Subject: Vacuum circuit breaker for our 11 kV cubicles

We build indoor switchgear cubicles for factories and small substations, many of them dusty. We need a fixed three-pole vacuum circuit breaker to go inside them, 1,200 a year.

It is rated 12 kV, 50 Hz and 630 A. It breaks 20 kA and carries it for 4 s, with a 50 kA peak. It withstands 42 kV for a minute and a 75 kV impulse, all to be proved to IEC 62271-100. We hold the busbars within 300 mm of its terminals. The main circuit may give off 60 W at full current. We expect 25,000 operations.

Our busbars stand at 210 mm pitch and connect from the front, upper and lower, to flat pads 70 mm wide, each with one M10 bolt. The breaker sits on two rails with M10 bolts 528 mm apart. Two more M10 bolts, 300 mm apart, go into an upright rail 433 mm above its underside; that mounting face is 86.5 mm behind the lower bolts. Earth is an M12 stud. There is room for 650 mm width, 380 mm depth and 670 mm height above the lower rails, with 150 mm free below. Please stay under 55 kg, which our lifting gear can handle.

The station battery gives 220 V DC, and we can spare 2 A. The breaker should be ready to close again within 15 s, and must still trip electrically 30 s after the supply fails.

With the door shut, an operator must see through the door's window whether it is open or closed, and trip it by hand through a rod with a 6 mm hexagon tip. With the door open, a hand force of 200 N must do the same. The hand trip must also block closing, and take a padlock. Fitters should reach the mechanism from below with the breaker bolted in.

## Design

**What the ratings ask of each pole**

A vacuum interrupter needs only a short stroke. I take a contact gap of 8 mm. After the contacts touch, the drive goes on for 3.5 mm to squeeze a contact spring. This overtravel, the wipe, must absorb contact wear and the give of the housing. A warm pole loses about 1 mm of it, so it is reset when 3 mm are left and never falls below 2.

The contact spring has a rate of 152 N/mm. Pressed by 7.3 mm it gives 1,110 N at the touch, and by 10.8 mm 1,640 N closed. An opening spring adds 545 N closed. It still gives 270 N open, against about 150 N from vacuum and bellows. Something must therefore hold 1,640 + 545 = 2,185 N a pole, about 2,200 N with the weight, for years.

The second load is sideways. At 50 kA, with bars 210 mm apart and 300 mm unsupported, the pull is 2×10⁻⁷ × 50,000² × 0.3 / 0.21 = 714 N on a terminal. I take 700 N.

**One drive or three**

A motor-charged spring mechanism would work, but it has many latches and pivots to wear over 25,000 operations. A single magnetic actuator is simpler, but it must hold 3 × 2,185 = 6,560 N through a shaft. On 55 mm levers that is 360 N m at every closing.

I put one magnetic actuator under each pole instead, on the pole's axis. A steel yoke and armature, 84 mm across, close round a 500-turn coil, and a neodymium ring magnet latches them without current. I estimate the latch at 3,100 N, and 2,750 N hot, still a quarter above the load; this is to be tested. The shaft then keeps the poles in step, passes the opening blow to two dampers, works the flag and its switches, and carries the hand trip to the armatures. Its forks have 1 mm of play, so each armature seats by itself.

The force runs in a short loop: fixed contact, terminal disc, housing, deck, actuator bridge and yoke.

**Holding 12 kV off the frame**

Casting each interrupter into solid epoxy would seal out dust, but it shuts out cooling air and makes the interrupter impossible to replace. I use three mouldings of clear flame-retardant polycarbonate a pole: a lower housing with 4 mm walls, an upper housing with 3.5 mm walls, and a screwed cap. Air enters an arch at the foot and leaves by a window. Steel limiters carry the preload of the housing screws, because polycarbonate would creep under it.

Neighbouring pads are 210 − 70 = 140 mm apart, but the lower terminals' plates inside the housings only 210 − 124 = 86 mm. A cast epoxy insulator, 120 mm long, links the live contact to the earthed drive. Its bell-shaped skirt keeps part of the surface free of dust.

**Carrying 630 A to a moving stem**

The terminals are 70 × 12 mm aluminium, at 630/840 = 0.75 A/mm², so copper would add mass for little gain. The moving stem is copper. Its threaded root, 259 mm², is the tightest section at 2.4 A/mm². A loop of 24 copper foils follows its motion and carries 2.05 A/mm². A sliding contact would be shorter, but it would wear and need grease.

Inside the interrupter, two alumina tubes meet at a soft copper ring. Thin nickel-iron-cobalt collars join their outer ends to the stainless caps and yield as these shrink after brazing.

**A closing pulse from a 2 A supply**

The three coils can draw 54 A together, far more than the battery line allows. A bank of nine capacitors, 4.2 mF at 340 V, stores ½ × 0.0042 × 340² = 243 J; a closing should take about 130 J. A separate capacitor is kept for tripping, so a closing cannot use up the energy for the next trip.

**Tripping by hand from the door**

A quarter turn of a front shaft drives a cam onto a roller on the synchronising shaft's lever. If the latches seat tightly they may hold 3,380 N each. Breaking all three takes 3 × (3,380 − 2,200) × 0.0545 = 193 N m, or 3,200 N at the roller, 60 mm out. The cam starts with a slow climb of 4.6 mm per radian, so the handle needs 14.8 N m: 123 N at 120 mm, and about 150 N with friction. With 2 mm of wipe left the springs help 228 N less per pole, and it becomes about 180 N. A steeper nose then follows the lever down and stops at dead centre, where it blocks closing. A switch also disables the closing circuit.

The shaft's front end has a hexagon socket for the door rod. The handle, pushed down, hangs beside a padlock lug. A flag behind a round window shows a circle for open and an upright bar for closed.

**Making 1,200 a year**

- The base and upright frame are laser-cut and bent steel, welded and zinc plated. The deck is 4 mm, the walls 3 mm. At this volume press dies for such large sheets are not needed.
- The 3,600 housings of each kind justify injection moulds, which ask for draft, even walls and rounded roots.
- Heat domes are die-cast. Forks are investment cast, with hardened noses.
- Shafts, yokes, cores and armatures are turned. Shields and end caps are drawn from sheet.
- Dampers, disc springs, the cam follower, switches, shaft bushes, terminal blocks and fasteners are bought.

**Order of assembly**

The frame is welded and plated, then bushed. Each actuator is built on the bench and screwed under its bridge. Each interrupter is brazed shut under vacuum, then gets its guide, shunt, terminals, push rod and housings. The finished poles are lowered onto the deck. Dampers and hand trip follow. The synchronising shaft is threaded from the side through forks and levers, and pinned. The wipe is set with a key from below. Control panel, handle and floor close the breaker.

**Check against the brief**

- 630 A, breaking 20 kA and carrying it for 4 s, and 42 kV and 75 kV with dust: to be tested to IEC 62271-100. The lower terminal is only 98 mm in a straight line from the earthed control cover; the housing wall and a 25 mm lip stand between. The interrupter's lower end is nearer still, at about 90 mm, behind the housing wall alone. These gaps, like the 86 mm between poles, are under the 120 mm usual in air for 75 kV: insulating screens must be worked out before release.
- 50 kA peak: missed. Under the 700 N side pull on the upper terminal I estimate 44 MPa in the lower housing, and 55 MPa with slack screws, against a yield of 60. But the peak pulls both terminals, 432 and 165 mm above the deck: 700 × (0.432 + 0.165) = 418 N m at the feet instead of 302 N m. In that proportion the stress becomes about 61 MPa, and 76 MPa with slack screws. This is the weakest place. Before release the lower housing must get thicker walls and feet, until the warm polycarbonate keeps a factor of 1.5 to its yield even with slack screws and both terminals pulled at once. How thick they must be, and whether they can then still be moulded without voids, has to be worked out; the model doesn't have them yet. This will cost some mass and moulding time.
- 60 W: 3 × 630² × 40 µΩ = 48 W. The resistance is an estimate, to be measured.
- 25,000 operations: to be tested. The springs have a thin margin for unlimited life, the shunt's fatigue life is unproven, and the polycarbonate's creep is unknown.
- Pole pitch (210 mm), pads (70 mm, M10), mounting holes (528 and 300 mm apart, 433 mm up, 86.5 mm back) and earth stud (M12): met.
- Size: width and height met, at 570 of 650 and 604 of 670 mm. Depth: missed. It is 340 of 380 mm including the cable gland, but not the cable's bend behind it, which takes about 50; the gland must be angled. In the locked position the handle hangs 77 mm below the underside, within the free 150.
- Mass under 55 kg: met on an estimate of 45 kg.
- Supply of 2 A: 0.9 A expected as charging starts. Ready in 15 s: about 11 s expected. Trip 30 s after supply loss: about a minute expected. All three to be tested.
- Hand force of 200 N: about 180 N expected at worst; friction and latch force to be tested, and the cam's slope eased if they exceed this.
- Door rod, position flag, blocking and padlock: met, by a 6.1 mm hexagon socket, 8 mm signs facing the door, a cam that leaves the armatures under 2 mm of their 11.5 mm stroke, and 7 mm padlock holes.
- Access from below: met for the mechanism. Actuators, forks, trip cam and dampers are reached through a 486 × 136 mm opening; the switches and the hand trip's detent lie behind the rear wall, out of its reach. A second hatch in the bottom plate, behind that wall, opens the way to them, 196 × 80 mm, at the price of one more cover. The control board sits behind the poles and can only be changed with the breaker taken out. That keeps the depth down, but stays open until you answer: can your fitters work so? If not, the board must move.
- One further weakness: a pole that is both warm and due for resetting may close at 1.4 m/s instead of about 1. The pulse must be trimmed on the first breakers.

design.py (build123d, millimetres) builds the pieces and their assembly, and ends with product, the parts list, where each made piece names the folder of its shop programs. Its other words: bodies: what moves as one, the first standing still; joins: how the copies of a body hold; joints: a tree, each at 0 in the pose drawn; holds_by: the pair that keeps a setting, or hand, or load; stops: copies that meet at the end of a range; loops: pins that close a linkage; followers: pushed along until they touch; springs: their two ends; order: each copy with the way it comes from, and how far; show: about six seconds of the product at work; stands: false if it is held, hung or bolted down; mounted: what a wall, door or bench holds; along: threaded on before the wire is fixed; part_of: the larger machine; yearly: how many are made in a year; spec: the ratings, loads, sizes and flows of such a product; drives: what moves each axis; tools: tool points with their payload; harnesses: wires and cables with their ends, holds and runs, cut to length; fills: oil, gas, sand, potting or vacuum in a vessel, not drawn. Part 1 of 4:

FILE: design.py
"""Three-pole vacuum circuit breaker, 12 kV, 630 A, 20 kA, with a magnetic actuator under each pole. It stands open."""
from math import asin, atan2, cos, degrees, hypot, radians, sin, sqrt, tan

from build123d import *


# ---------------------------------------------------------------- main sizes
PITCH = 210
POLES = (-PITCH, 0, PITCH)
GAP, WIPE = 8, 3.5  # contact gap; overtravel, set afresh when wear and creep have left 3 (a warm pole has 1 less)
STROKE, CONTACT_WEAR = GAP + WIPE, 2  # an interrupter is worn out at this
CLEAR = {3: 3.4, 4: 4.5, 5: 5.5, 6: 6.6, 8: 9, 10: 11, 12: 13}  # clearance holes
WASHERS = {4: (4.3, 9, 0.8), 6: (6.4, 12, 1.6), 10: (10.5, 20, 2), 12: (13, 24, 2.5)}  # ISO 7089: bore, outside, thickness
CONICAL = {6: (6.4, 14, 1.5), 12: (13, 29, 3)}  # DIN 6796; drawn pressed flat
LOCK_WASHER = (10.2, 16, 2.5)  # DIN 7980; drawn pressed flat
CLINCH = {4: (5.4, 7.9, 2), 6: (8.7, 11, 4)}  # shank, body, height

# ---------------------------------------------------------------- frame
SHEET, DECK_T, FLOOR_T, PANEL_T, COVER_T = 3, 4, 2, 1.5, 1
EDGE_BREAK = 0.2  # brushed off the cut edges of the frame's outer sheets
FLANGE_TOP = FLOOR_T + SHEET  # upper face of the side plates' feet
DECK_Z, DECK_X, DECK_LIP, DECK_HOLE, DECK_BACK = 95, 285, 25, 88, 79
UNDER_DECK = DECK_Z - DECK_T
WALL_Y, SIDE_X, FRAME_X = 77, 247, 280  # outer faces of the walls and side plates; edge of the flanges
WALL_IN, SIDE_IN = WALL_Y - SHEET, SIDE_X - SHEET
WINDOW_X, WINDOW_Z, MULLION = 201, (15, 56), 5
WINDOW_TABS, TAB_W, TAB_H = (-180, 60), 30, 6
PARTITION_X = 105
PARTITION_IN, PARTITION_OUT = PARTITION_X - SHEET / 2, PARTITION_X + SHEET / 2
POST_FRONT, POST_Y, POST_TOP = 142, 180, 424
PANEL_Y = POST_Y + SHEET
PANEL_BACK = PANEL_Y + PANEL_T
RAIL_Z, RAIL_DEPTH = 451, 15
PANEL_Z, PANEL_TOP, PANEL_CORNER = FLOOR_T + 0.5, RAIL_Z - 2 * SHEET, 2
BOTTOM_LIP, HATCH_X, HATCH_Y, HATCH_PLAY = 15, 243, (-60, 76), 0.5  # the hatch lies between the feet
COVER_TAB_W, COVER_TAB_L, COVER_TAB_T, HATCH_EDGE, HATCH_HOLE, HATCH_SINK = 20, 26, 2.5, 8, 4, 6.72
HATCH_SCREWS = [(x, y) for y in (HATCH_Y[0] + HATCH_EDGE, HATCH_Y[1] - HATCH_EDGE) for x in (-160, 160)]
REAR_HATCH_X, REAR_HATCH_Y = 98, (88, 168)  # behind the rear wall, between the partitions
REAR_SCREWS = [(0, REAR_HATCH_Y[0] + HATCH_EDGE), (0, REAR_HATCH_Y[1] - HATCH_EDGE)]
DECK_EYES, RAIL_EYE, EYE_BOLT = [(s * 115, -14) for s in (-1, 1)], (0, 433), 8  # three eye bolts DIN 580 M8 surround the centre of mass
SIGHT_HOLE, SIGHT_D, JIG_HOLE, JIG_D = (-28.5, 33), 34, (-57, 39), 8
FLANGE_STUDS = [(s * 267, y) for s in (-1, 1) for y in (-62, 160)]
FOOT_MOUNT, RAIL_MOUNTS = (264, 98), [(s * 150, 433) for s in (-1, 1)]  # M10 into the cubicle's rails
RAIL_HOLES = [(RAIL_MOUNTS, CLEAR[10]), ([RAIL_EYE], CLEAR[EYE_BOLT])]
PANEL_BOLTS = [(s * 270, z) for s in (-1, 1) for z in (286, 403)]
PANEL_SCREWS = [(s * 260, z) for s in (-1, 1) for z in (23, 204, 385)]
EARTH_STUD = (125, 55)
GUARD_T, GUARD_X, GUARD_TOP = 2, 236, 64
BRIDGE_L, BRIDGE_W, BRIDGE_D, BRIDGE_T = 120, 48, 64, 5
SLOT_PLAY = 0.1  # each side of a plate in its slot

# ---------------------------------------------------------------- terminals and housings
BAR_W, BAR_T, BAR_CORNER, BAR_EDGE, LUG_HOLE, LUG_EDGE = 70, 12, 4, 1, 10.5, 15  # pads for lugs M10
LOWER_BAR_Z, LOWER_BAR_Y, UPPER_BAR_Z, UPPER_BAR_Y, BAR_BACK, BAR_BLEND = 248, -130, 515, -116, 38, 12
LOWER_BAR_TOP, UPPER_BAR_TOP = LOWER_BAR_Z + BAR_T, UPPER_BAR_Z + BAR_T
WALL, WEB, RIB_T, ROOT_R, MOULD_PLAY = 3.5, 3, 2.4, 1, 0.3
DISC_D, DISC_T, DISC_EDGE, CHANNEL_W = 119, 15, 2, BAR_W + 1  # the channel takes bar as extruded, 0.6 over size
DISC_TOP, DISC_SEAT_R = UPPER_BAR_Z + DISC_T, DISC_D / 2 + MOULD_PLAY
DISC_SCREWS, SHELF_SCREWS = [(a * 46, b * 12) for b in (-1, 1) for a in (-1, 1)], [(-53, 24), (53, 24)]
BAR_SLOT = BAR_W / 2 + MOULD_PLAY
FOOT_XY, FOOT_D, FOOT_H, SLEEVE_D = 64, 22, 16, 16
FEET = [(a * FOOT_XY, b * FOOT_XY) for b in (-1, 1) for a in (-1, 1)]
LOWER_H, LOWER_TAPER = LOWER_BAR_Z - DECK_Z, 3
LOWER_WALL = 4  # wall and feet take the side pull of a short circuit; still too thin for the 50 kA peak
JOINT_R, JOINT_FLAT, BAND_H, BAND_STEP = 82, 70, 20, 0.7
LIP_IN, LIP_H, LIP_MOUTH, SHELF_OPENING = 4.6, 25, 90, (-43, -45, 43, 58, 22)
LOWER_FLAT, LOWER_FRONT, LOWER_BACK, FRONT_BOW, BACK_BOW = JOINT_FLAT + LOWER_TAPER, 75, 77, 92, 80
SHED_OUT, SHED_Z, SHED_PITCH, SHEDS = 9, 76, 24, 3
ARCH_W, ARCH_H, ARCH_CORNER = 80, 45, 8
FRONT_LUGS, BACK_LUGS, LUG_D, LUG_H, BOSS_H = [(-28, -83), (28, -83)], [(-62, 62), (62, 62)], 14, 26, 18
JOINT_LUGS = FRONT_LUGS + BACK_LUGS
LUG_REACH, LUG_DRAFT, LUG_ROOT, BOSS_GUSSET = 24, 1, 1.8, 6
BOSS_RIB_Z, BACK_RIB_R, FRONT_RIB_Y = 55, 93, (-67, -48)  # a rib leads each boss's pull down the wall: outside at the back, inside at the front
BOSS_D, INSERT_D, INSERT_L, INSERT_DEPTH, LIMITER_D = 16, 8, 12.7, 16, 8.5  # steel limiters keep the screws' preload (4 N m) off the plastic
UPPER_H = DISC_TOP - LOWER_BAR_Z
CONE_R, CONE_H, COLLAR_R = JOINT_R - BAND_STEP, 255, 65
VENT_W, VENT_TOP, VENT_CORNER = 42, 323, 4
CAP_Z, CAP_H, CAP_WALL, CAP_THREAD, CAP_PITCH = 540, 64, 3, 126, 2
RIM_R, RIM_H, CAP_R, CAP_BEVEL, KNURLS, KNURL_H, KNURL_R = 66, 21, 58, (9, 16), 48, 1, 5
NECK_H = RIM_H - CAP_WALL
ROOF_RIBS, RIB_H = 12, 12
DOME_R, DOME_Z, DOME_TOP, DOME_FOOT, DOME_FLOOR = 50, 560, 598, 19, 7

# ---------------------------------------------------------------- vacuum interrupter
BOTTLE_Z = 422
CERAMIC_D, CERAMIC_ROOT, CERAMIC_BORE, CERAMIC_L, CERAMIC_RIBS = 104, 101, 90, 73, 8
SEAL_RING_D, SEAL_RING_BORE, SEAL_RING_T, SEAL_T, SHIELD_T, BRAZE_GAP = 103, 78, 1, 0.5, 1, 0.05
END_CAP_D, END_CAP_H, END_CAP_T, END_CAP_HOLE = 90, 6.5, 1.5, 32
SEAL_COLLAR_D, SEAL_COLLAR_H, SEAL_BEND = 93, 6, 0.8
CERAMIC_END = SEAL_RING_T / 2 + CERAMIC_L
BOTTLE_HALF = CERAMIC_END + SEAL_COLLAR_H
BOTTLE_BOTTOM, BOTTLE_TOP = BOTTLE_Z - BOTTLE_HALF - END_CAP_H, BOTTLE_Z + BOTTLE_HALF + END_CAP_H
SHIELD_D, SHIELD_FLANGE, SHIELD_L, SHIELD_MOUTH, SHIELD_BEND, SHIELD_ROOT, END_SHIELD_L = 76, 85, 42, 64, 4, 1.5, 20
CONTACT_D, CONTACT_T, CONTACT_SLOTS, SPIGOT_D, SPIGOT_H = 56, 8, 4, 16, 3
FIXED_FACE, MOVING_FACE = BOTTLE_Z + GAP / 2, BOTTLE_Z - GAP / 2
STEM_D, STEM_FLATS, STEM_HEAD, STEM_COLLAR, STEM_PAD, STEM_THREAD, STEM_THREAD_L, STEM_TAP, STEM_NECK = 24, 21, 28, 31, 50, 20, 37, 34, 30
BELLOWS_D, BELLOWS_BORE, BELLOWS_L, BELLOWS_CUP_D, BELLOWS_CUP_L = 43, END_CAP_HOLE, 50, 52, 20
GETTER_D, GETTER_T = 44, 1
END_CAP = (END_CAP_D, END_CAP_H, END_CAP_T, END_CAP_HOLE, 3)  # drawn cups: across, deep, thick, hole, inner radius
END_SHIELD = (SHIELD_D, END_SHIELD_L, SHIELD_T, END_CAP_HOLE, 4)
BELLOWS_SHIELD = (BELLOWS_CUP_D, BELLOWS_CUP_L, SHIELD_T, STEM_D + 2 * BRAZE_GAP, 3)
CENTRE_SHIELD = (SHIELD_FLANGE, SHIELD_ROOT, SHIELD_D, SHIELD_L, SHIELD_T, SHIELD_MOUTH, SHIELD_BEND)  # the same, after the flange's diameter and radius
SEAL_COLLAR = (CERAMIC_ROOT - 1, SEAL_BEND, SEAL_COLLAR_D, SEAL_COLLAR_H, SEAL_T, END_CAP_D - 6, SEAL_BEND)
BELLOWS_Z, GETTER_Z = BOTTLE_BOTTOM + END_CAP_T + SHIELD_T, BOTTLE_TOP - END_CAP_T - SHIELD_T - GETTER_T
BELLOWS_TOP = BELLOWS_Z + BELLOWS_L
GUIDE_RING_D, GUIDE_RING_T, GUIDE_FLANGE_D, GUIDE_FLANGE_T = 66, 6, 58, 3
GUIDE_D, GUIDE_L, GUIDE_SPIGOT = 29, 24, 4.5
GUIDE_Z = BOTTLE_BOTTOM - GUIDE_RING_T
GUIDE_SCREWS = [(23 * cos(radians(a)), 23 * sin(radians(a))) for a in (90, 210, 330)]
GUIDE_TURNS = (90, 0, 0)  # the left interrupter's tab stands to the side

# ---------------------------------------------------------------- shunt, contact spring and drive insulator
SHUNT_W, SHUNT_H, SHUNT_DEPTH = 106, 36, 64
FOILS, FOIL_T, LINK_HOLE, SHUNT_SPLIT = 24, 0.1, 34, 6
SHUNT_T = FOILS * FOIL_T
SHUNT_TOP, SHUNT_EYE = LOWER_BAR_TOP + SHUNT_H, STEM_THREAD + 0.5
SHUNT_BAR_X, SHUNT_BAR_W, SHUNT_BAR_T, SHUNT_BAR_EDGE, SHUNT_SCREW_Y = 26, 15, 8, 2, 20
SHUNT_SCREWS = [(a * SHUNT_BAR_X, b * SHUNT_SCREW_Y) for a in (-1, 1) for b in (-1, 1)]
STEM_NUT_H, STEM_NUT_AF, STEM_NUT_FLANGE = 16, 30, 42
DISC_SPRING = (20.4, 40, 2.25)  # DIN 2093 A40: it keeps 6.5 kN on the foils as they settle; drawn flat
SHUNT_GRIP = (LINK_HOLE + STEM_NUT_FLANGE) / 4
STEM_END, SEAT_D, SEAT_T, SEAT_H, SEAT_PILOT, SEAT_BORE = 280, 30, 3, 9, 18.5, 10.1
STEM_FLATS_L = GUIDE_Z + GUIDE_L + 5 - STEM_END
CONTACT_SPRING = dict(wire=5.3, outer=30, active_coils=3.5, free_length=47.3, fitted_length=40)  # 1,110 N open, 1,640 N closed
SPRING_Z = STEM_END - SEAT_T - CONTACT_SPRING["fitted_length"]
PLUG_D, PLUG_T, PLUG_FLATS, PLUG_PILOT_H, PLUG_THREAD, PLUG_PITCH, PLUG_L, PLUG_RELIEF = 32, 6, 27, 12, 25, 1, 8, (23.4, 1.5)
CUSHION_DISC, CUSHION_CONE, CUSHION_PAIRS = (12.2, 23, 1.5), 0.45, 4  # 4.4 kN/mm: a trip picks up the moving contact with 4.5 kN
PAIR_H, SOCKET_TOP = 2 * CUSHION_DISC[2] + CUSHION_CONE, SPRING_Z - PLUG_T
CUSHION_Z = SOCKET_TOP - PLUG_L - CUSHION_PAIRS * PAIR_H
LINK_D, LINK_STUD, LINK_HEAD_D, LINK_HEAD_T, LINK_KEY, LINK_KEY_DEPTH, LINK_PLAY = 12, 20, 23.5, 5, 6.1, 5, WIPE + 2
LINK_TAP, SOCKET_DEPTH = LINK_STUD + 5, SOCKET_TOP - CUSHION_Z + LINK_HEAD_T + LINK_PLAY
SOCKET_D, SOCKET_RIM, SOCKET_FLATS, SOCKET_H, SOCKET_SUNK, SOCKET_TAP = 28, 34, 30, 6, 17, PLUG_L + 2
INSULATOR_Z, INSULATOR_TOP, INSULATOR_D, INSULATOR_FOOT, SKIRT_D, SKIRT_Z = 105, SOCKET_TOP - SOCKET_H, 25, 23.5, 39, 40
SKIRT_T, SKIRT_DEPTH = 3, 31
TAIL_L, ROD_TAIL_D, ROD_GROOVES, SOCKET_GROOVES = 24, 12, (2, 10), (10,)  # the inserts' grooved ends in the resin

# ---------------------------------------------------------------- magnetic actuator
MAGNET_D, GROOVE_OUT, GROOVE_IN, MAGNET_BORE = 84, 72, 51, 22
CORE_CHAMFER, RIM_CHAMFER = 1, 0.5  # they crowd the flux into the pole faces
YOKE_H, YOKE_BACK, YOKE_FLOOR, ARMATURE_H, ARMATURE_BACK, ARMATURE_FLOOR = 30, 8, 4, 26, 9, 10
LATCH_D, LATCH_BORE, LATCH_T, CORE_FLANGE, CORE_TAP, YOKE_TAP = 66, 23, 4, 3.5, 15, 12
FLANGE_CHAMFER = 0.5  # on the core: it clears the fillet in the bobbin's rim
YOKE_TOP = UNDER_DECK - BRIDGE_T
YOKE_Z, CORE_TOP = YOKE_TOP - YOKE_H, YOKE_TOP - YOKE_BACK - LATCH_T
CORE_Z = YOKE_Z + 0.05  # the armature lands on the yoke's rim, and spares the magnet behind the core
CORE_H, BOBBIN_TOP = CORE_TOP - CORE_Z, CORE_TOP - CORE_FLANGE
ARMATURE_Z = YOKE_Z - STROKE - ARMATURE_H
MAGNET_CIRCLE = 18
YOKE_SCREWS = [(MAGNET_CIRCLE * cos(radians(a)), MAGNET_CIRCLE * sin(radians(a))) for a in (45, 135, 225, 315)]
GUIDE_BOLTS, GUIDE_BOLT_D, GUIDE_BOLT_THREAD, BUFFER_D, BUFFER_T = [(0, -MAGNET_CIRCLE), (0, MAGNET_CIRCLE)], 8, 11, 13, 7.5
BUFFER_BORE, GUIDE_HOLE = GUIDE_BOLT_D - 0.2, GUIDE_BOLT_D + 0.3
ROD_D, ROD_SCREW, ROD_TAP, ROD_FLATS, ROD_FLATS_H, ROD_LAND, ROD_BUSH_D, ROD_BUSH_FLANGE = 14, 8, 21, 12, 10, 1, 18, 2
SETTER_D, SETTER_PITCH, SETTER_L, SETTER_KEY, SETTER_PROUD = 14, 1, 10, 8.2, 3  # it sets the wipe by 2.5 either way
ROD_END = ARMATURE_Z + ARMATURE_FLOOR + SETTER_PROUD
BOBBIN_H, BOBBIN_WALL, BOBBIN_CHEEK, BOBBIN_PLAY, BOBBIN_FILLET = 30.5, 1.1, 2, 0.4, 0.7
COIL_D, COIL_TURNS, COIL_WIRE, COIL_OHMS, WRAP_T = 70, 500, 0.6, 5.9, 0.4
BOBBIN_Z, BOBBIN_RIM_H, BOBBIN_RIM_PLAY = BOBBIN_TOP - BOBBIN_H, 7, 0.3
COIL_SCREW, COIL_SCREW_HOLE, COIL_SCREW_X, COIL_SCREW_Z = 4, 4.1, 43.6, 73
GAP_SLEEVE_GRIP, GAP_SLEEVE_SKIRT, GAP_SLEEVE_WALL, GAP_SLEEVE_TAPER, FORK_WAY, LEAD_WAY = 23, STROKE + ARMATURE_H - 2, 1.2, 0.55, (44, 22), (6, 2)
SHUT_OFF = 4  # degrees that the sleeve's notches lean, where the mould's halves shut on each other
EXIT_Z, LEAD_PITCH, LEAD_SLOT, LEAD_Z, WALL_GROMMET = 64, 5, 10, 71, 12
OPENING_SPRING = dict(wire=3.2, outer=21, active_coils=8, free_length=63, fitted_length=51.5)  # 270 N open against 150 N of vacuum and bellows; 545 N closed
NOSE_H, NOSE_L, NOSE_CROWN, FORK_PLAY = 8, 12, 20, 1  # the play lets each armature seat by itself
COLLAR_NECK, COLLAR_D, COLLAR_FLATS, COLLAR_T, COLLAR_BORE, COLLAR_WELL = 18, 36, 19, 3, 9.8, 13.5
COLLAR_GROOVE = NOSE_H + FORK_PLAY
COLLAR_Z = ARMATURE_Z - COLLAR_GROOVE - COLLAR_T

# ---------------------------------------------------------------- synchronising shaft, flag and switches
SHAFT_Y, SHAFT_Z, SHAFT_D, SHAFT_X, SHAFT_PLAY, SHAFT_CHAMFER = 55, 33, 16, 252, 0.05, 1
BUSH_D, BUSH_L, BUSH_FLANGE_D, BUSH_FLANGE_T = 20, 14, 24, 2
BUSH_WAY = BUSH_D + 1  # the outer bushes float into line before their plates are screwed tight
PLATE_Y, PLATE_Z, PLATE_T, PLATE_SCREWS = (24, 72), (11, 64), 4, [(38, 21), (62, 55)]
CLIP_X, CLIP_GROOVE, CLIP_T = PARTITION_OUT + BUSH_FLANGE_T + 0.4, 12, 1.3
HUB_D, FORK_ARM, FORK_W, FORK_GAP, LEVER_PIN, FORK_PINS = 24, 55, 36, 20, 5, (-9, 9)
NOSE_DROP = SHAFT_Z - (ARMATURE_Z - COLLAR_GROOVE / 2)
NOSE_REACH = sqrt(FORK_ARM**2 - NOSE_DROP**2)
SWING = degrees(asin(NOSE_DROP / FORK_ARM) - asin((NOSE_DROP - STROKE) / FORK_ARM))
LEVER_ARM, LEVER_T, LEVER_TIP, LEVER_HOLES = 40, 12, 16, (31, 41)
DAMPER_X, DAMPER_Z, DAMPER_RISE, DAMPER_LUG_Y, DAMPER_LUG_T = 125, 72, 97, 28, 8
DAMPER_D, DAMPER_PITCH, DAMPER_L, DAMPER_ROD, DAMPER_STROKE, DAMPER_PRESS, DAMPER_NUT = 20, 1.5, 40, 10, 5, 4.5, (24, 6)
DAMPER_Y = SHAFT_Y + LEVER_ARM * cos(radians(DAMPER_RISE)) - LEVER_TIP / 2 - DAMPER_STROKE + DAMPER_PRESS
FLAG_X, FLAG_TILT, FLAG_T, FLAG_REACH, FLAG_W, FLAG_H, FLAG_MARK, FLAG_WINDOW = 60, 5, 2, 122, 27, 42, 17, 12
FLAG_ARM_X, FLAG_RISE, FLAG_FIELD = FLAG_X - LEVER_T / 2 - FLAG_T, SWING / 2 - FLAG_TILT, FLAG_REACH * tan(radians(SWING / 2))
SWITCH_L, SWITCH_W, SWITCH_H, SWITCH_HOLES = 27.8, 10.3, 15.9, [(2.8, 2.8), (25, 13.1)]  # V3 miniature switch
SWITCH_TABS, TAB_L = {"COM": 2.5, "NO": 8, "NC": 13.5}, 9.5
PLUNGER_AT, PLUNGER_D, PLUNGER_OUT, PLUNGER_TRAVEL, PLUNGER_PRESS, AUX_SWITCHES = 4.8, 4.8, 3, 2.5, 1.8, 3
AUX_ANGLE, TRACK_R, TRACK_LIFT, TRACK_RAMP, TRACK_SPAN, TRACK_ROOT, TRACK_TAP = -15, 50, 2.2, 4.4, (-22, 8), 26, 15
TRACKS = [(17, 2), (36, 5)]  # reach from the lever, and the closing travel at which its switches change over: break contact; make contacts

# ---------------------------------------------------------------- hand trip and interlock
TRIP_X, LOCK_Z, LOCK_D, LOCK_PIN, LOCK_PIN_TURN, LOCK_TURN, END_PLAY = -75, 50, 12, 4, 45, 90, 0.2
LOCK_FRONT, LOCK_KEY, LOCK_KEY_DEPTH, LOCK_NECK, LOCK_NECK_Y = -104, 6, 10, 9, (38, 66)
TRIP_ARM, TRIP_W, TRIP_TIP, TRIP_PINS, ROLLER_TAP = 60, 20, 14, (-5, 5), 25
ROLLER_D, ROLLER_W, ROLLER_RACE, ROLLER_STUD, ROLLER_STUD_L, ROLLER_SHANK, ROLLER_WASHER = 19, 11, 13, 8, 20, 10, 0.5  # cam follower KR19
CAM_Y, CAM_T, CAM_BASE, CAM_SLOPE, CAM_THROW, CAM_NOSE, CAM_GAP = -4, 14, 10, 4.5, 17, 5, 0.5
CAM_LUG_T, CAM_BUSH_D = 6, 14
CAM_LUGS = [CAM_Y + s * ((CAM_T + CAM_LUG_T) / 2 + END_PLAY) for s in (-1, 1)]
ROLLER_DROP, TRIP_END = SHAFT_Z - LOCK_Z + CAM_BASE + CAM_GAP + ROLLER_D / 2, TRIP_ARM - ROLLER_W / 2 - ROLLER_WASHER
BLOCK_Y, BLOCK_L, BLOCK_SIDE, BLOCK_TOP, BLOCK_SCREWS = 110, 42, 17, 29, [(120, 62), (142, 62)]
BLOCK_TAP, GRUB_TAP, STOP_PIN, STOP_DEPTH = 18, 16, 6, 20
TUMBLER_W, TUMBLER_T, TUMBLER_R, TUMBLER_TAIL = 16, 10, 27, 14
TUMBLER_Y, STOP_AT = BLOCK_Y - 0.5 - TUMBLER_T / 2, (TUMBLER_W + STOP_PIN) / 2
HANDLE_Y, HANDLE_T, HANDLE_L, HANDLE_W, PADLOCK_AT, PADLOCK_D = -94, 14, 120, 14, 23, 7
PADLOCK_X, PADLOCK_T, PADLOCK_W, PADLOCK_STEP_Y, PADLOCK_RIVETS, RIVET_HOLE = TRIP_X - HANDLE_W / 2 - 1, 3, 18, -66, (-50, -36), 4.1
PADLOCK_Z, LOCK_BACK = LOCK_Z - PADLOCK_AT, BLOCK_Y + BLOCK_L
DETENT_R, DETENT_HOLE, DETENT_WIRE, BALL_D, BALL_BORE, GRUB_D, GRUB_L = 20, 5.5, 1.2, 8, 8.3, 10, 10
DETENT_Z, BALL_Y = LOCK_Z + DETENT_R, TUMBLER_Y + TUMBLER_T / 2 + sqrt(BALL_D**2 - DETENT_HOLE**2) / 2
DETENT_Y, GRUB_Y = BALL_Y + sqrt((BALL_D / 2) ** 2 - (BALL_D / 2 - DETENT_WIRE) ** 2), BLOCK_Y + BLOCK_L - GRUB_L
DETENT_SPRING = dict(wire=DETENT_WIRE, outer=BALL_D, active_coils=13, free_length=39, fitted_length=GRUB_Y - DETENT_Y)  # 63 N: 9 N at the handle

# ---------------------------------------------------------------- control gear on the back panel
MODULE_X, MODULE_Z, MODULE_W, MODULE_H, MODULE_DEPTH, MODULE_FLANGE = 45, 239, 210, 172, 47, 14
MODULE_SCREWS = [(a * (MODULE_W / 2 + 8), b * 64) for a in (-1, 1) for b in (-1, 1)]
BOARD_W, BOARD_H, BOARD_T, BOARD_CORNER, STANDOFF_L, STANDOFF_D = 202, 164, 1.6, 2, 8, 4.2
BOARD_Y = PANEL_BACK - STANDOFF_L
BOARD_HOLES = [(a * 32, b * 77) for a in (-3, -1, 1, 3) for b in (-1, 1)] + [(x, 39) for x in (-96, -23.5, 96)]
LAMP, LAMP_WINDOW = (56, 37), 5  # it glows while the capacitors are charged
BANK_CANS, BANK_CAN_D = [(37 * k - 79, y) for y in (16, 53) for k in range(4)] + [(69, 55)], 35  # the closing capacitors
TRIP_CAN, TRIP_CAN_D, CAN_H, CAN_RIM = (-10, -17), 25, 31, 5
PAD_T, LINER_T, LINER_OVER = 10, 0.5, 2  # the cans sink 3 into the pad
BOARD_RESTS, REST_D, REST_H = [(x, y) for x in (-60, 14) for y in (-2, 35)], 10, PANEL_Y - LINER_T - BOARD_Y
SOCKET_PITCH, NOTCH_DEPTH = 5.08, 25
SOCKETS = {  # place on the board's lower edge, and each pin's net
    "J1": (64, ["POSITION", "WETTING", "READY", "READY_COM", "CLOSE", "COMMON", "TRIP", "GND", "+220V"]),
    "J2": (-64, ["LOCK_FEED", "ARMED", *["COIL+"] * 3, *["COIL-"] * 3]),
}
STRIP_X, STRIP_Z, STRIP_L, STRIP_SCREWS = 207, 295, 124, (-55, 55)
BLOCKS, BLOCK_PITCH, BLOCK_HALF, ENTRY_H, ENTRY_DEPTH, END_STOP_W = 12, 6.2, 21, 22, 7, 9.5
BLOCK_HEIGHTS = [STRIP_Z + (k - (BLOCKS - 1) / 2) * BLOCK_PITCH for k in range(BLOCKS)]
GLAND, GLAND_HOLE = (218, 375), 16.3  # gland hole M16
BAY_FLANGE, BAY_SCREWS = 18, [(x, UNDER_DECK + 11) for x in (-200, 0, 200)]

# ---------------------------------------------------------------- ways for the wiring
TRUNK_Y, BAY_ENTRIES, COVER_GROMMET = 90, [(MODULE_X + SOCKETS["J2"][0], 165), (88, 136)], 20
TIE_WEB, TIE_SLOT, TIE_BRIDGE_L, TIE_BRIDGE_H = 5, 7, 22, 4
WALL_TIES = (-160, -60, 50, 160)
TIE_BRIDGES = {"cross": (150, 118, 0), "riser": (175, 200, 90)}  # x, z, angle
BOND_STUD, RING_T = (200, 185), 0.8

UP = (Align.CENTER, Align.CENTER, Align.MIN)
DOWN = (Align.CENTER, Align.CENTER, Align.MAX)
CUT = Mode.SUBTRACT


# ================================================================ sketches
def outline(plane, corners):
    """A polygon of corners (u, v) or (u, v, radius)."""
    with BuildSketch(plane) as sketch:
        with BuildLine():
            Polyline(*[corner[:2] for corner in corners], close=True)
        make_face()
        for u, v, *radius in corners:
            if radius:
                fillet(sketch.vertices().sort_by_distance((u, v, 0))[0], radius[0])
    return sketch.sketch


def patch(plane, u0, v0, u1, v1, *radius):
    return outline(plane, [(u0, v0, *radius), (u1, v0, *radius), (u1, v1, *radius), (u0, v1, *radius)])


def circles(plane, places, d):
    with BuildSketch(plane) as sketch:
        with Locations(*places):
            Circle(d / 2)
    return sketch.sketch


def hexagon(z, flats):
    with BuildSketch(Plane.XY.offset(z)) as sketch:
        RegularPolygon(flats / 2, 6, major_radius=False)
    return sketch.sketch


def profile(*corners):
    """Half the section of a round piece, as (r, z)."""
    return outline(Plane.XZ, corners)


def folded(plane, path, t, radius=None):
    """The section of sheet with square bends, of inner radius t unless given; the metal lies to the left of the path."""
    r = radius or t
    ways = [(Vector(b) - Vector(a)).normalized() for a, b in zip(path, path[1:])]
    right, left = [], []
    for point, before, after in zip(path, [Vector()] + ways, ways + [Vector()]):
        turn, both = before.cross(after).Z, before + after
        near, far = ([r + t], [r]) if turn > 0 else ([r], [r + t]) if turn < 0 else ([], [])
        right.append((*point, *near))
        left.append((point[0] - t * both.Y, point[1] + t * both.X, *far))
    return outline(plane, right + left[::-1])


def cut_edges(sheet, t):
    """Both edges of a sheet's outline and of its windows."""
    normals = {}
    for face in sheet.faces():
        for edge in face.edges():
            normals.setdefault(edge, []).append(face.normal_at(edge @ 0.5))
    return [edge for edge, n in normals.items() if abs(n[0].dot(n[-1])) < 0.001 and abs(edge.length - t) > 0.001 and not edge.is_closed]


def cup(d, depth, t, hole, radius):
    """Half the section of a drawn cup that stands on z = 0."""
    return profile((hole / 2, 0), (d / 2, 0, radius + t), (d / 2, depth), (d / 2 - t, depth), (d / 2 - t, t, radius), (hole / 2, t))


def hat(flange, root, d, depth, t, hole, radius):
    """Half the section of a drawn cup that stands on its flange."""
    r = d / 2
    return profile((flange / 2, 0), (flange / 2, t), (r, t, root), (r, depth, radius + t), (hole / 2, depth), (hole / 2, depth - t),
                   (r - t, depth - t, radius), (r - t, 0, root + t))


def on_wall(places):
    """A housing's lugs point outward: on the diagonal at the corners, straight ahead at the front."""
    return [Location((x, y, 0), (0, 0, degrees(atan2(y, x if abs(x) == abs(y) else 0)))) for x, y in places]


def lugs(z, places, d):
    """Round ears whose flanks spread toward the wall."""
    r, spread = d / 2, radians(LUG_DRAFT)
    ear, root = (r * sin(spread), r * cos(spread)), (-LUG_REACH, (r + LUG_REACH * sin(spread)) / cos(spread))
    with BuildSketch() as lug:
        with BuildLine():
            ThreePointArc((ear[0], -ear[1]), (r, 0), ear)
            Polyline(ear, root, (root[0], -root[1]), (ear[0], -ear[1]))
        make_face()
    with BuildSketch(Plane.XY.offset(z)) as sketch:
        with Locations(*on_wall(places)):
            add(lug.sketch)
    return sketch.sketch


def pockets(sketch, depth, corner=WEB):
    """Blind pockets that rise from a sketch, with draft, round corners and rounded floors."""
    with BuildPart() as cores:
        extrude(sketch, depth, taper=1)
        fillet(cores.edges().filter_by_position(Axis.Z, 1, depth - 1), corner)
        fillet(cores.edges().group_by(Axis.Z)[-1], ROOT_R)
    return cores.part


def lug_niches(places, d, hole, flank=WEB):
    """They hollow the lugs behind their eyes."""
    with BuildSketch() as sketch:
        with Locations(*on_wall(places)):
            Rectangle(LUG_REACH, d - 2 * flank, align=(Align.MAX, Align.CENTER))
            Circle(hole / 2 + WEB, mode=CUT)
    return sketch.sketch


def boss_niches():
    """They end at the lower housing's wall."""
    with BuildSketch() as sketch:
        add(lug_niches(JOINT_LUGS, BOSS_D, INSERT_D + 1))
        add(lower_section(0, -LOWER_TAPER - MOULD_PLAY), mode=CUT)
    return sketch.sketch


def roof_bay(inner, outer):
    """The room between two of the roof's ribs."""
    with BuildSketch() as sketch:
        Circle(outer)
        Circle(inner, mode=CUT)
        for angle, side in ((0, Align.MAX), (360 / ROOF_RIBS, Align.MIN)):
            with Locations(Rot(0, 0, angle)):
                Rectangle(3 * outer, RIB_T - 0.4, mode=CUT)
                Rectangle(3 * outer, 2 * outer, align=(Align.CENTER, side), mode=CUT)
    return sketch.sketch


def lower_section(z, grow=0):
    """The lower housing's outline: flat sides between a bowed front and back."""
    grow -= LOWER_TAPER * z / LOWER_H
    x = LOWER_FLAT + grow
    front, back = [reach - bow + sqrt((bow + grow) ** 2 - x * x) for reach, bow in ((LOWER_FRONT, FRONT_BOW), (LOWER_BACK, BACK_BOW))]
    with BuildSketch(Plane.XY.offset(z)) as sketch:
        with BuildLine():
            ThreePointArc((-x, -front), (0, -LOWER_FRONT - grow), (x, -front))
            Line((x, -front), (x, back))
            ThreePointArc((x, back), (0, LOWER_BACK + grow), (-x, back))
            Line((-x, back), (-x, -front))
        make_face()
    return sketch.sketch


def upper_section(z, grow=0):
    """The upper housing's outline: its flat sides swell into the round on the way up."""
    share, foot, head = z / CONE_H, CONE_R + grow, COLLAR_R + grow
    r = foot + (head - foot) * share
    x = r * JOINT_FLAT / JOINT_R
    y, side = sqrt(r * r - x * x), r - foot * (1 - x / r) * (1 - share)
    with BuildLine(Plane.XY.offset(z), mode=Mode.PRIVATE) as rim:
        for s in (-1, 1):
            ThreePointArc((s * x, s * y), (0, s * r), (-s * x, s * y))
            if z:
                ThreePointArc((s * x, -s * y), (s * side, 0), (s * x, s * y))
            else:
                Line((s * x, -s * y), (s * x, s * y))
    return Face(Wire(rim.line.edges()))


def doorway(w, z0, z1, radius):
    """An opening in a housing's front, with drafted jambs."""
    lean = (z1 - z0) / 50
    return outline(Plane.XZ, [(-w / 2, z0), (w / 2, z0), (w / 2 - lean, z1, radius), (lean - w / 2, z1, radius)])


def insert_tail(d, grooves, z, way):
    """The grooved end by which an insert holds in the resin."""
    r = d / 2
    waists = [corner for v in grooves for corner in ((r, v), (r - 2, v + 2), (r - 2, v + 5), (r, v + 7))]
    steps = [(0, 0), (r, 0), *waists, (r, TAIL_L, 4), (0, TAIL_L)]
    return profile(*[(u, z + way * v, *radius) for u, v, *radius in steps])


def tie_slots(plane, places):
    """Pairs of slots; a cable tie goes round the web between them."""
    with BuildSketch(plane) as sketch:
        with Locations(*places), GridLocations(0, TIE_WEB + SHEET, 1, 2):
            SlotOverall(TIE_SLOT, SHEET)
    return sketch.sketch


def heading(angle):
    """A way along the back panel, so many degrees up from +x."""
    return cos(radians(angle)), 0, sin(radians(angle))


def shifted(places, u, v):
    return [(a + u, b + v) for a, b in places]


def polar(r, angle):
    return r * cos(radians(angle)), r * sin(radians(angle))


def on_shaft(x, angle=0):
    return Location((x, SHAFT_Y, SHAFT_Z), (angle, 0, 0))


# Three auxiliary switches face the shaft from the right partition; the interlock switch stands on the left one
SWITCHES = [on_shaft(PARTITION_IN - k * SWITCH_W, AUX_ANGLE) * Plane((0, TRACK_R + TRACK_LIFT - PLUNGER_PRESS + PLUNGER_OUT + SWITCH_H, -PLUNGER_AT),
                                                                     x_dir=(0, 0, 1), z_dir=(0, -1, 0)).location for k in range(AUX_SWITCHES)]
SWITCHES.append(Location((SWITCH_W - PARTITION_IN, TUMBLER_Y - PLUNGER_AT, LOCK_Z - TUMBLER_W / 2 + PLUNGER_PRESS - PLUNGER_OUT - SWITCH_H), (0, 0, 90)))
AUX_SCREWS, LOCK_SWITCH_SCREWS = [[tuple((place * Pos(u, 0, v)).position)[1:] for u, v in SWITCH_HOLES] for place in (SWITCHES[0], SWITCHES[-1])]


# ================================================================ frame
def make_deck(brushed=True):
    with BuildPart() as deck:
        front = -WALL_Y - DECK_T
        extrude(folded(Plane.YZ, [(DECK_BACK, 0), (front, 0), (front, -DECK_LIP)], DECK_T), DECK_X, both=True)
        extrude(circles(Plane.XY, [(x, 0) for x in POLES], DECK_HOLE), -DECK_T, mode=CUT)
        extrude(circles(Plane.XY, [p for x in POLES for p in shifted(FEET, x, 0)], CLEAR[10]), -DECK_T, mode=CUT)
        extrude(circles(Plane.XY, DECK_EYES, CLEAR[EYE_BOLT]), -DECK_T, mode=CUT)
        if brushed:
            chamfer(cut_edges(deck, DECK_T), EDGE_BREAK)
    return deck.part


def make_front_wall(brushed=True):
    with BuildPart() as wall:
        top, back = UNDER_DECK - DECK_T, 15
        extrude(folded(Plane.XY.offset(FLANGE_TOP), [(-SIDE_IN, back), (-SIDE_IN, 0), (SIDE_IN, 0), (SIDE_IN, back)], SHEET), top - FLANGE_TOP)
        with BuildSketch(Plane.XZ):
            add(patch(Plane.XY, -WINDOW_X, WINDOW_Z[0], WINDOW_X, WINDOW_Z[1], 1.5))
            with Locations((-PARTITION_X, 0), (PARTITION_X, 0)):
                Rectangle(MULLION, 2 * top, mode=CUT)
            with Locations(*[(x, WINDOW_Z[1]) for x in WINDOW_TABS]):
                RectangleRounded(TAB_W, 2 * TAB_H, 4, mode=CUT)
            add(circles(Plane.XY, [(TRIP_X, LOCK_Z)], LOCK_D + 2))  # way for the interlock shaft
        extrude(amount=-SHEET, mode=CUT)
        if brushed:
            chamfer(cut_edges(wall, SHEET), EDGE_BREAK)
    return wall.part


def make_rear_wall(brushed=True):
    """It is slotted over the side plates and partitions; its ends brace the deck against the feet."""
    with BuildPart() as wall:
        extrude(patch(Plane.XZ, -FRAME_X, FLANGE_TOP, FRAME_X, UNDER_DECK), -SHEET)
        for s in (-1, 1):
            for x in (PARTITION_IN, SIDE_IN):
                extrude(patch(Plane.XZ, s * (x - SLOT_PLAY), 0, s * (x + SHEET + SLOT_PLAY), UNDER_DECK / 2), -SHEET, mode=CUT)
            extrude(outline(Plane.XZ, [(s * SIDE_X, FLANGE_TOP), (s * (SIDE_X + SHEET), FLANGE_TOP), (s * SIDE_X, FLANGE_TOP + SHEET)]), -SHEET, mode=CUT)
        extrude(patch(Plane.XZ, FLAG_ARM_X - 3, 0, FLAG_X + LEVER_T / 2 + 3, SHAFT_Z + 16, 2), -SHEET, mode=CUT)  # way for the flag's lever
        extrude(circles(Plane.XZ, [(TRIP_X, LOCK_Z)], LOCK_D + 2), -SHEET, mode=CUT)
        extrude(circles(Plane.XZ, [(x, LEAD_Z) for x in POLES], WALL_GROMMET), -SHEET, mode=CUT)
        extrude(tie_slots(Plane.XZ, [(x, LEAD_Z) for x in WALL_TIES]), -SHEET, mode=CUT)
        if brushed:
            chamfer(cut_edges(wall, SHEET), EDGE_BREAK)
    return wall.part


def rear_wall_slot():
    return patch(Plane.YZ, WALL_IN - SLOT_PLAY, UNDER_DECK / 2, WALL_Y + SLOT_PLAY, DECK_Z)


def make_right_side_plate(brushed=True):
    """Side of the base and post of the frame in one, with a foot and a rear flange bent outward; x = 0 is its inner face."""
    with BuildPart() as plate:
        flange, front, bend = FRAME_X - SIDE_IN, -WALL_Y + 2 * SHEET, 2 * SHEET
        back, low = PANEL_Y - bend, FLOOR_T + bend
        extrude(outline(Plane.YZ, [(front, low), (back, low), (back, POST_TOP), (POST_FRONT, POST_TOP, 3), (POST_FRONT, UNDER_DECK, 6), (front, UNDER_DECK)]), SHEET)
        extrude(folded(Plane.XZ.offset(-front), [(0, low + 1), (0, FLOOR_T), (flange, FLOOR_T)], SHEET), front - back)
        extrude(folded(Plane.XY.offset(low), [(flange, PANEL_Y), (0, PANEL_Y), (0, back - 1)], SHEET), POST_TOP - low)
        extrude(rear_wall_slot(), SHEET, mode=CUT)
        extrude(patch(Plane.YZ, back - SHEET, 0, PANEL_Y, low + SHEET), bend + SHEET / 2, mode=CUT)  # corner relief
        extrude(patch(Plane.YZ, SIGHT_HOLE[0], ARMATURE_Z - 6, -SIGHT_HOLE[0], DECK_Z, 3), SHEET, mode=CUT)  # room for the actuator's rim
        for places, d in (([SIGHT_HOLE], SIGHT_D), ([JIG_HOLE], JIG_D), ([(SHAFT_Y, SHAFT_Z)], BUSH_WAY), (PLATE_SCREWS, CLINCH[6][0])):
            extrude(circles(Plane.YZ, places, d), SHEET, mode=CUT)
        for plane, places, d in ((Plane.XY.offset(FLOOR_T), FLANGE_STUDS, CLEAR[6]), (Plane.XY.offset(FLOOR_T), [FOOT_MOUNT], CLEAR[10]),
                                 (Plane.XZ.offset(-PANEL_Y), PANEL_BOLTS, CLEAR[6]), (Plane.XZ.offset(-PANEL_Y), PANEL_SCREWS, CLEAR[4])):
            extrude(circles(plane, [(x - SIDE_IN, v) for x, v in places if x > 0], d), SHEET, mode=CUT)
        if brushed:
            chamfer(cut_edges(plate, SHEET), EDGE_BREAK)
    return plate.part


def make_left_side_plate(brushed=True):
    right = make_right_side_plate(brushed)
    with BuildPart() as plate:
        add(right)
        mirror(about=Plane.YZ, mode=Mode.REPLACE)
        extrude(circles(Plane.YZ, [EARTH_STUD], CLEAR[12]), -SHEET, mode=CUT)
    return plate.part


def make_partition():
    with BuildPart() as plate:
        extrude(patch(Plane.YZ, -WALL_IN, FLOOR_T, POST_Y, UNDER_DECK), SHEET / 2, both=True)
        extrude(patch(Plane.YZ, -WALL_IN, 0, -WALL_IN + GUARD_T + SLOT_PLAY, GUARD_TOP), SHEET, both=True, mode=CUT)
        extrude(rear_wall_slot(), SHEET, both=True, mode=CUT)
        for places, d in (([(SHAFT_Y, SHAFT_Z)], BUSH_D), (BLOCK_SCREWS, CLEAR[8]), (AUX_SCREWS + LOCK_SWITCH_SCREWS, 3), ([(TRUNK_Y, LEAD_Z)], WALL_GROMMET),
                          ([(y, PADLOCK_Z) for y in PADLOCK_RIVETS], RIVET_HOLE)):
            extrude(circles(Plane.YZ, places, d), SHEET, both=True, mode=CUT)
    return plate.part


def make_cam_lug():
    """Two of them, in the corner of deck and partition, take the cam's thrust."""
    with BuildPart() as lug:
        wall, top, r = -PARTITION_IN - TRIP_X, UNDER_DECK - LOCK_Z, CAM_BUSH_D / 2 + 3
        extrude(outline(Plane.XZ, [(wall, -r), (r, -r, 8), (r, top), (wall + 6, top), (wall, top - 6)]), CAM_LUG_T / 2, both=True)
        extrude(circles(Plane.XZ, [(0, 0)], CAM_BUSH_D), CAM_LUG_T, both=True, mode=CUT)
    return lug.part


def make_damper_lug():
    with BuildPart() as lug:
        wall, top, r = PARTITION_OUT - DAMPER_X, UNDER_DECK - DAMPER_Z, DAMPER_D / 2 + 7
        extrude(outline(Plane.XZ, [(wall, -r), (r, -r, 12), (r, top), (wall + 6, top), (wall, top - 6)]), DAMPER_LUG_T / 2, both=True)
        extrude(circles(Plane.XZ, [(0, 0)], DAMPER_D), DAMPER_LUG_T, both=True, mode=CUT)
    return lug.part


def make_actuator_bridge():
    with BuildPart() as bridge:
        with BuildSketch() as face:
            RectangleRounded(BRIDGE_L, BRIDGE_W, 5)  # arms under the deck
            Circle(BRIDGE_D / 2)
            fillet(face.vertices().filter_by_position(Axis.X, -BRIDGE_D / 2, BRIDGE_D / 2), 5)
        extrude(amount=BRIDGE_T)
        Hole(ROD_BUSH_D / 2 + 0.15)
        with Locations(*YOKE_SCREWS):
            Hole(CLEAR[6] / 2)
    return bridge.part

def make_top_rail(brushed=True):
    with BuildPart() as rail:
        extrude(folded(Plane.YZ, [(RAIL_DEPTH, 0), (0, 0), (0, POST_TOP - RAIL_Z)], SHEET), FRAME_X, both=True)
        for places, d in RAIL_HOLES:
            extrude(circles(Plane.XZ, shifted(places, 0, -RAIL_Z), d), -SHEET, mode=CUT)
        if brushed:
            chamfer(cut_edges(rail, SHEET), EDGE_BREAK)
    return rail.part


def make_bottom_plate(brushed=True):
    with BuildPart() as plate:
        front = -WALL_Y - FLOOR_T
        extrude(folded(Plane.YZ, [(front, BOTTOM_LIP), (front, 0), (PANEL_BACK, 0)], FLOOR_T), FRAME_X, both=True)
        extrude(circles(Plane.XY, FLANGE_STUDS, 6), FLOOR_T, mode=CUT)
        extrude(patch(Plane.XY, -HATCH_X, HATCH_Y[0], HATCH_X, HATCH_Y[1], 5), FLOOR_T, mode=CUT)
        extrude(patch(Plane.XY, -REAR_HATCH_X, REAR_HATCH_Y[0], REAR_HATCH_X, REAR_HATCH_Y[1], 5), FLOOR_T, mode=CUT)
        extrude(circles(Plane.XY, [(s * FOOT_MOUNT[0], FOOT_MOUNT[1]) for s in (-1, 1)], CLEAR[10]), FLOOR_T, mode=CUT)
        if brushed:
            chamfer(cut_edges(plate, FLOOR_T), EDGE_BREAK)
    return plate.part


def make_cover_tab():
    with BuildPart() as tab:
        extrude(patch(Plane.XY, -COVER_TAB_W / 2, 1 - HATCH_EDGE, COVER_TAB_W / 2, COVER_TAB_L + 1 - HATCH_EDGE, 3), COVER_TAB_T)
        Hole(1.5)
    return tab.part


def make_service_cover():
    """It lies flush in the bottom plate and comes off with the breaker bolted down."""
    with BuildPart() as cover:
        extrude(patch(Plane.XY, HATCH_PLAY - HATCH_X, HATCH_Y[0] + HATCH_PLAY, HATCH_X - HATCH_PLAY, HATCH_Y[1] - HATCH_PLAY, 5), FLOOR_T)
        with Locations(*[Location((x, y, 0), (180, 0, 0)) for x, y in HATCH_SCREWS]):
            CounterSinkHole(HATCH_HOLE / 2, HATCH_SINK / 2, counter_sink_angle=90)
    return cover.part


def make_rear_cover():
    """It opens the way to the switches and the hand trip's detent."""
    with BuildPart() as cover:
        extrude(patch(Plane.XY, HATCH_PLAY - REAR_HATCH_X, REAR_HATCH_Y[0] + HATCH_PLAY, REAR_HATCH_X - HATCH_PLAY, REAR_HATCH_Y[1] - HATCH_PLAY, 5), FLOOR_T)
        with Locations(*[Location((x, y, 0), (180, 0, 0)) for x, y in REAR_SCREWS]):
            CounterSinkHole(HATCH_HOLE / 2, HATCH_SINK / 2, counter_sink_angle=90)
    return cover.part


GUARD_HOLES = [((TRIP_X, LOCK_Z), LOCK_D + 2), ((FLAG_ARM_X + FLAG_MARK, SHAFT_Z + FLAG_REACH * sin(radians(FLAG_TILT))), FLAG_WINDOW)]
GUARD_SLOT = shifted([(a * (PADLOCK_T + 1) / 2, b * (PADLOCK_W + 1) / 2) for a, b in ((-1, -1), (1, -1), (1, 1), (-1, 1))], PADLOCK_X - PADLOCK_T / 2, PADLOCK_Z)


def make_guard_strip():
    """Notched over the partitions, it closes the front windows."""
    with BuildPart() as strip:
        extrude(patch(Plane.XZ, -GUARD_X, FLOOR_T, GUARD_X, GUARD_TOP + 8, 2), -GUARD_T)
        for x in (-PARTITION_X, PARTITION_X):
            extrude(patch(Plane.XZ, x - SHEET / 2 - SLOT_PLAY, GUARD_TOP, x + SHEET / 2 + SLOT_PLAY, DECK_Z), -GUARD_T, mode=CUT)
        for place, d in GUARD_HOLES:  # hand trip and flag face the door
            extrude(circles(Plane.XZ, [place], d), -GUARD_T, mode=CUT)
        extrude(outline(Plane.XZ, GUARD_SLOT), -GUARD_T, mode=CUT)  # for the padlock lug
    return strip.part


PANEL_NUTS = PANEL_SCREWS + BAY_SCREWS + shifted(MODULE_SCREWS, MODULE_X, MODULE_Z) + [(STRIP_X, STRIP_Z + z) for z in STRIP_SCREWS]
STANDOFFS = shifted(BOARD_HOLES, MODULE_X, MODULE_Z)
PANEL_HOLES = [([BOND_STUD], 4), (STANDOFFS, STANDOFF_D), (PANEL_NUTS, CLINCH[4][0]), (PANEL_BOLTS, CLINCH[6][0]),
               *RAIL_HOLES, ([GLAND], GLAND_HOLE)]


def make_back_panel():
    with BuildPart() as panel:
        extrude(patch(Plane.XZ, -FRAME_X, PANEL_Z, FRAME_X, PANEL_TOP, PANEL_CORNER), -PANEL_T)
        chamfer(cut_edges(panel, PANEL_T), EDGE_BREAK)
        for places, d in PANEL_HOLES:
            extrude(circles(Plane.XZ, places, d), -PANEL_T, mode=CUT)
            if (places, d) in RAIL_HOLES:  # these stay open
                chamfer(panel.edges(Select.LAST).filter_by(GeomType.CIRCLE), EDGE_BREAK)
        foot, crown, lag = TIE_BRIDGE_L / 2, TIE_BRIDGE_L / 2 - TIE_BRIDGE_H, PANEL_T * (sqrt(2) - 1)
        half = [(crown, TIE_BRIDGE_H), (foot, 0), (foot, -PANEL_T), (foot - lag, -PANEL_T), (crown - lag, TIE_BRIDGE_H - PANEL_T)]
        for x, z, angle in TIE_BRIDGES.values():  # lanced for cable ties
            plane = Plane((x, 0, z), x_dir=heading(angle), z_dir=heading(angle - 90))
            extrude(patch(plane, -foot, -PANEL_T, foot, 0), TIE_WEB / 2, both=True, mode=CUT)
            extrude(outline(plane, half + [(-u, v) for u, v in half[::-1]]), TIE_WEB / 2, both=True)
    return panel.part


def make_bay_cover():
    with BuildPart() as cover:
        extrude(folded(Plane.YZ, [(DECK_BACK + 0.5 - PANEL_Y, 0), (0, 0), (0, BAY_FLANGE)], COVER_T), SIDE_IN - 1, both=True)
        extrude(circles(Plane.XZ, shifted(BAY_SCREWS, 0, -UNDER_DECK), CLEAR[4]), COVER_T, mode=CUT)
        extrude(circles(Plane.XY, shifted(BAY_ENTRIES, 0, -PANEL_Y), COVER_GROMMET), COVER_T, mode=CUT)
    return cover.part


def make_bearing_plate():
    with BuildPart() as plate:
        (y0, y1), (z0, z1) = [y - SHAFT_Y for y in PLATE_Y], [z - SHAFT_Z for z in PLATE_Z]
        extrude(outline(Plane.YZ, [(y0, z0, 8), (y1, z0, 17), (y1, z1, 8), (y0, z1, 8)]), PLATE_T / 2, both=True)
        extrude(circles(Plane.YZ, [(0, 0)], BUSH_D), PLATE_T, both=True, mode=CUT)
        extrude(circles(Plane.YZ, shifted(PLATE_SCREWS, -SHAFT_Y, -SHAFT_Z), CLEAR[6]), PLATE_T, both=True, mode=CUT)
    return plate.part


# ================================================================ pole housings and terminals
def shed(z):
    """The section of a creepage rib, about the centre of the lower housing's front."""
    root = FRONT_BOW - LOWER_TAPER * z / LOWER_H - 0.1
    half = [(root - 1, RIB_T + ROOT_R), (root, RIB_T + ROOT_R), (root, RIB_T / 2 + 0.2, 1.2 * ROOT_R), (root + SHED_OUT, RIB_T / 2 - 0.1, ROOT_R / 2)]
    plane = Plane((0, FRONT_BOW - LOWER_FRONT, z), x_dir=(-1, -0.7, 0), z_dir=(-0.7, 1, 0))
    return outline(plane, half + [(u, -v, *radius) for u, v, *radius in half[::-1]])
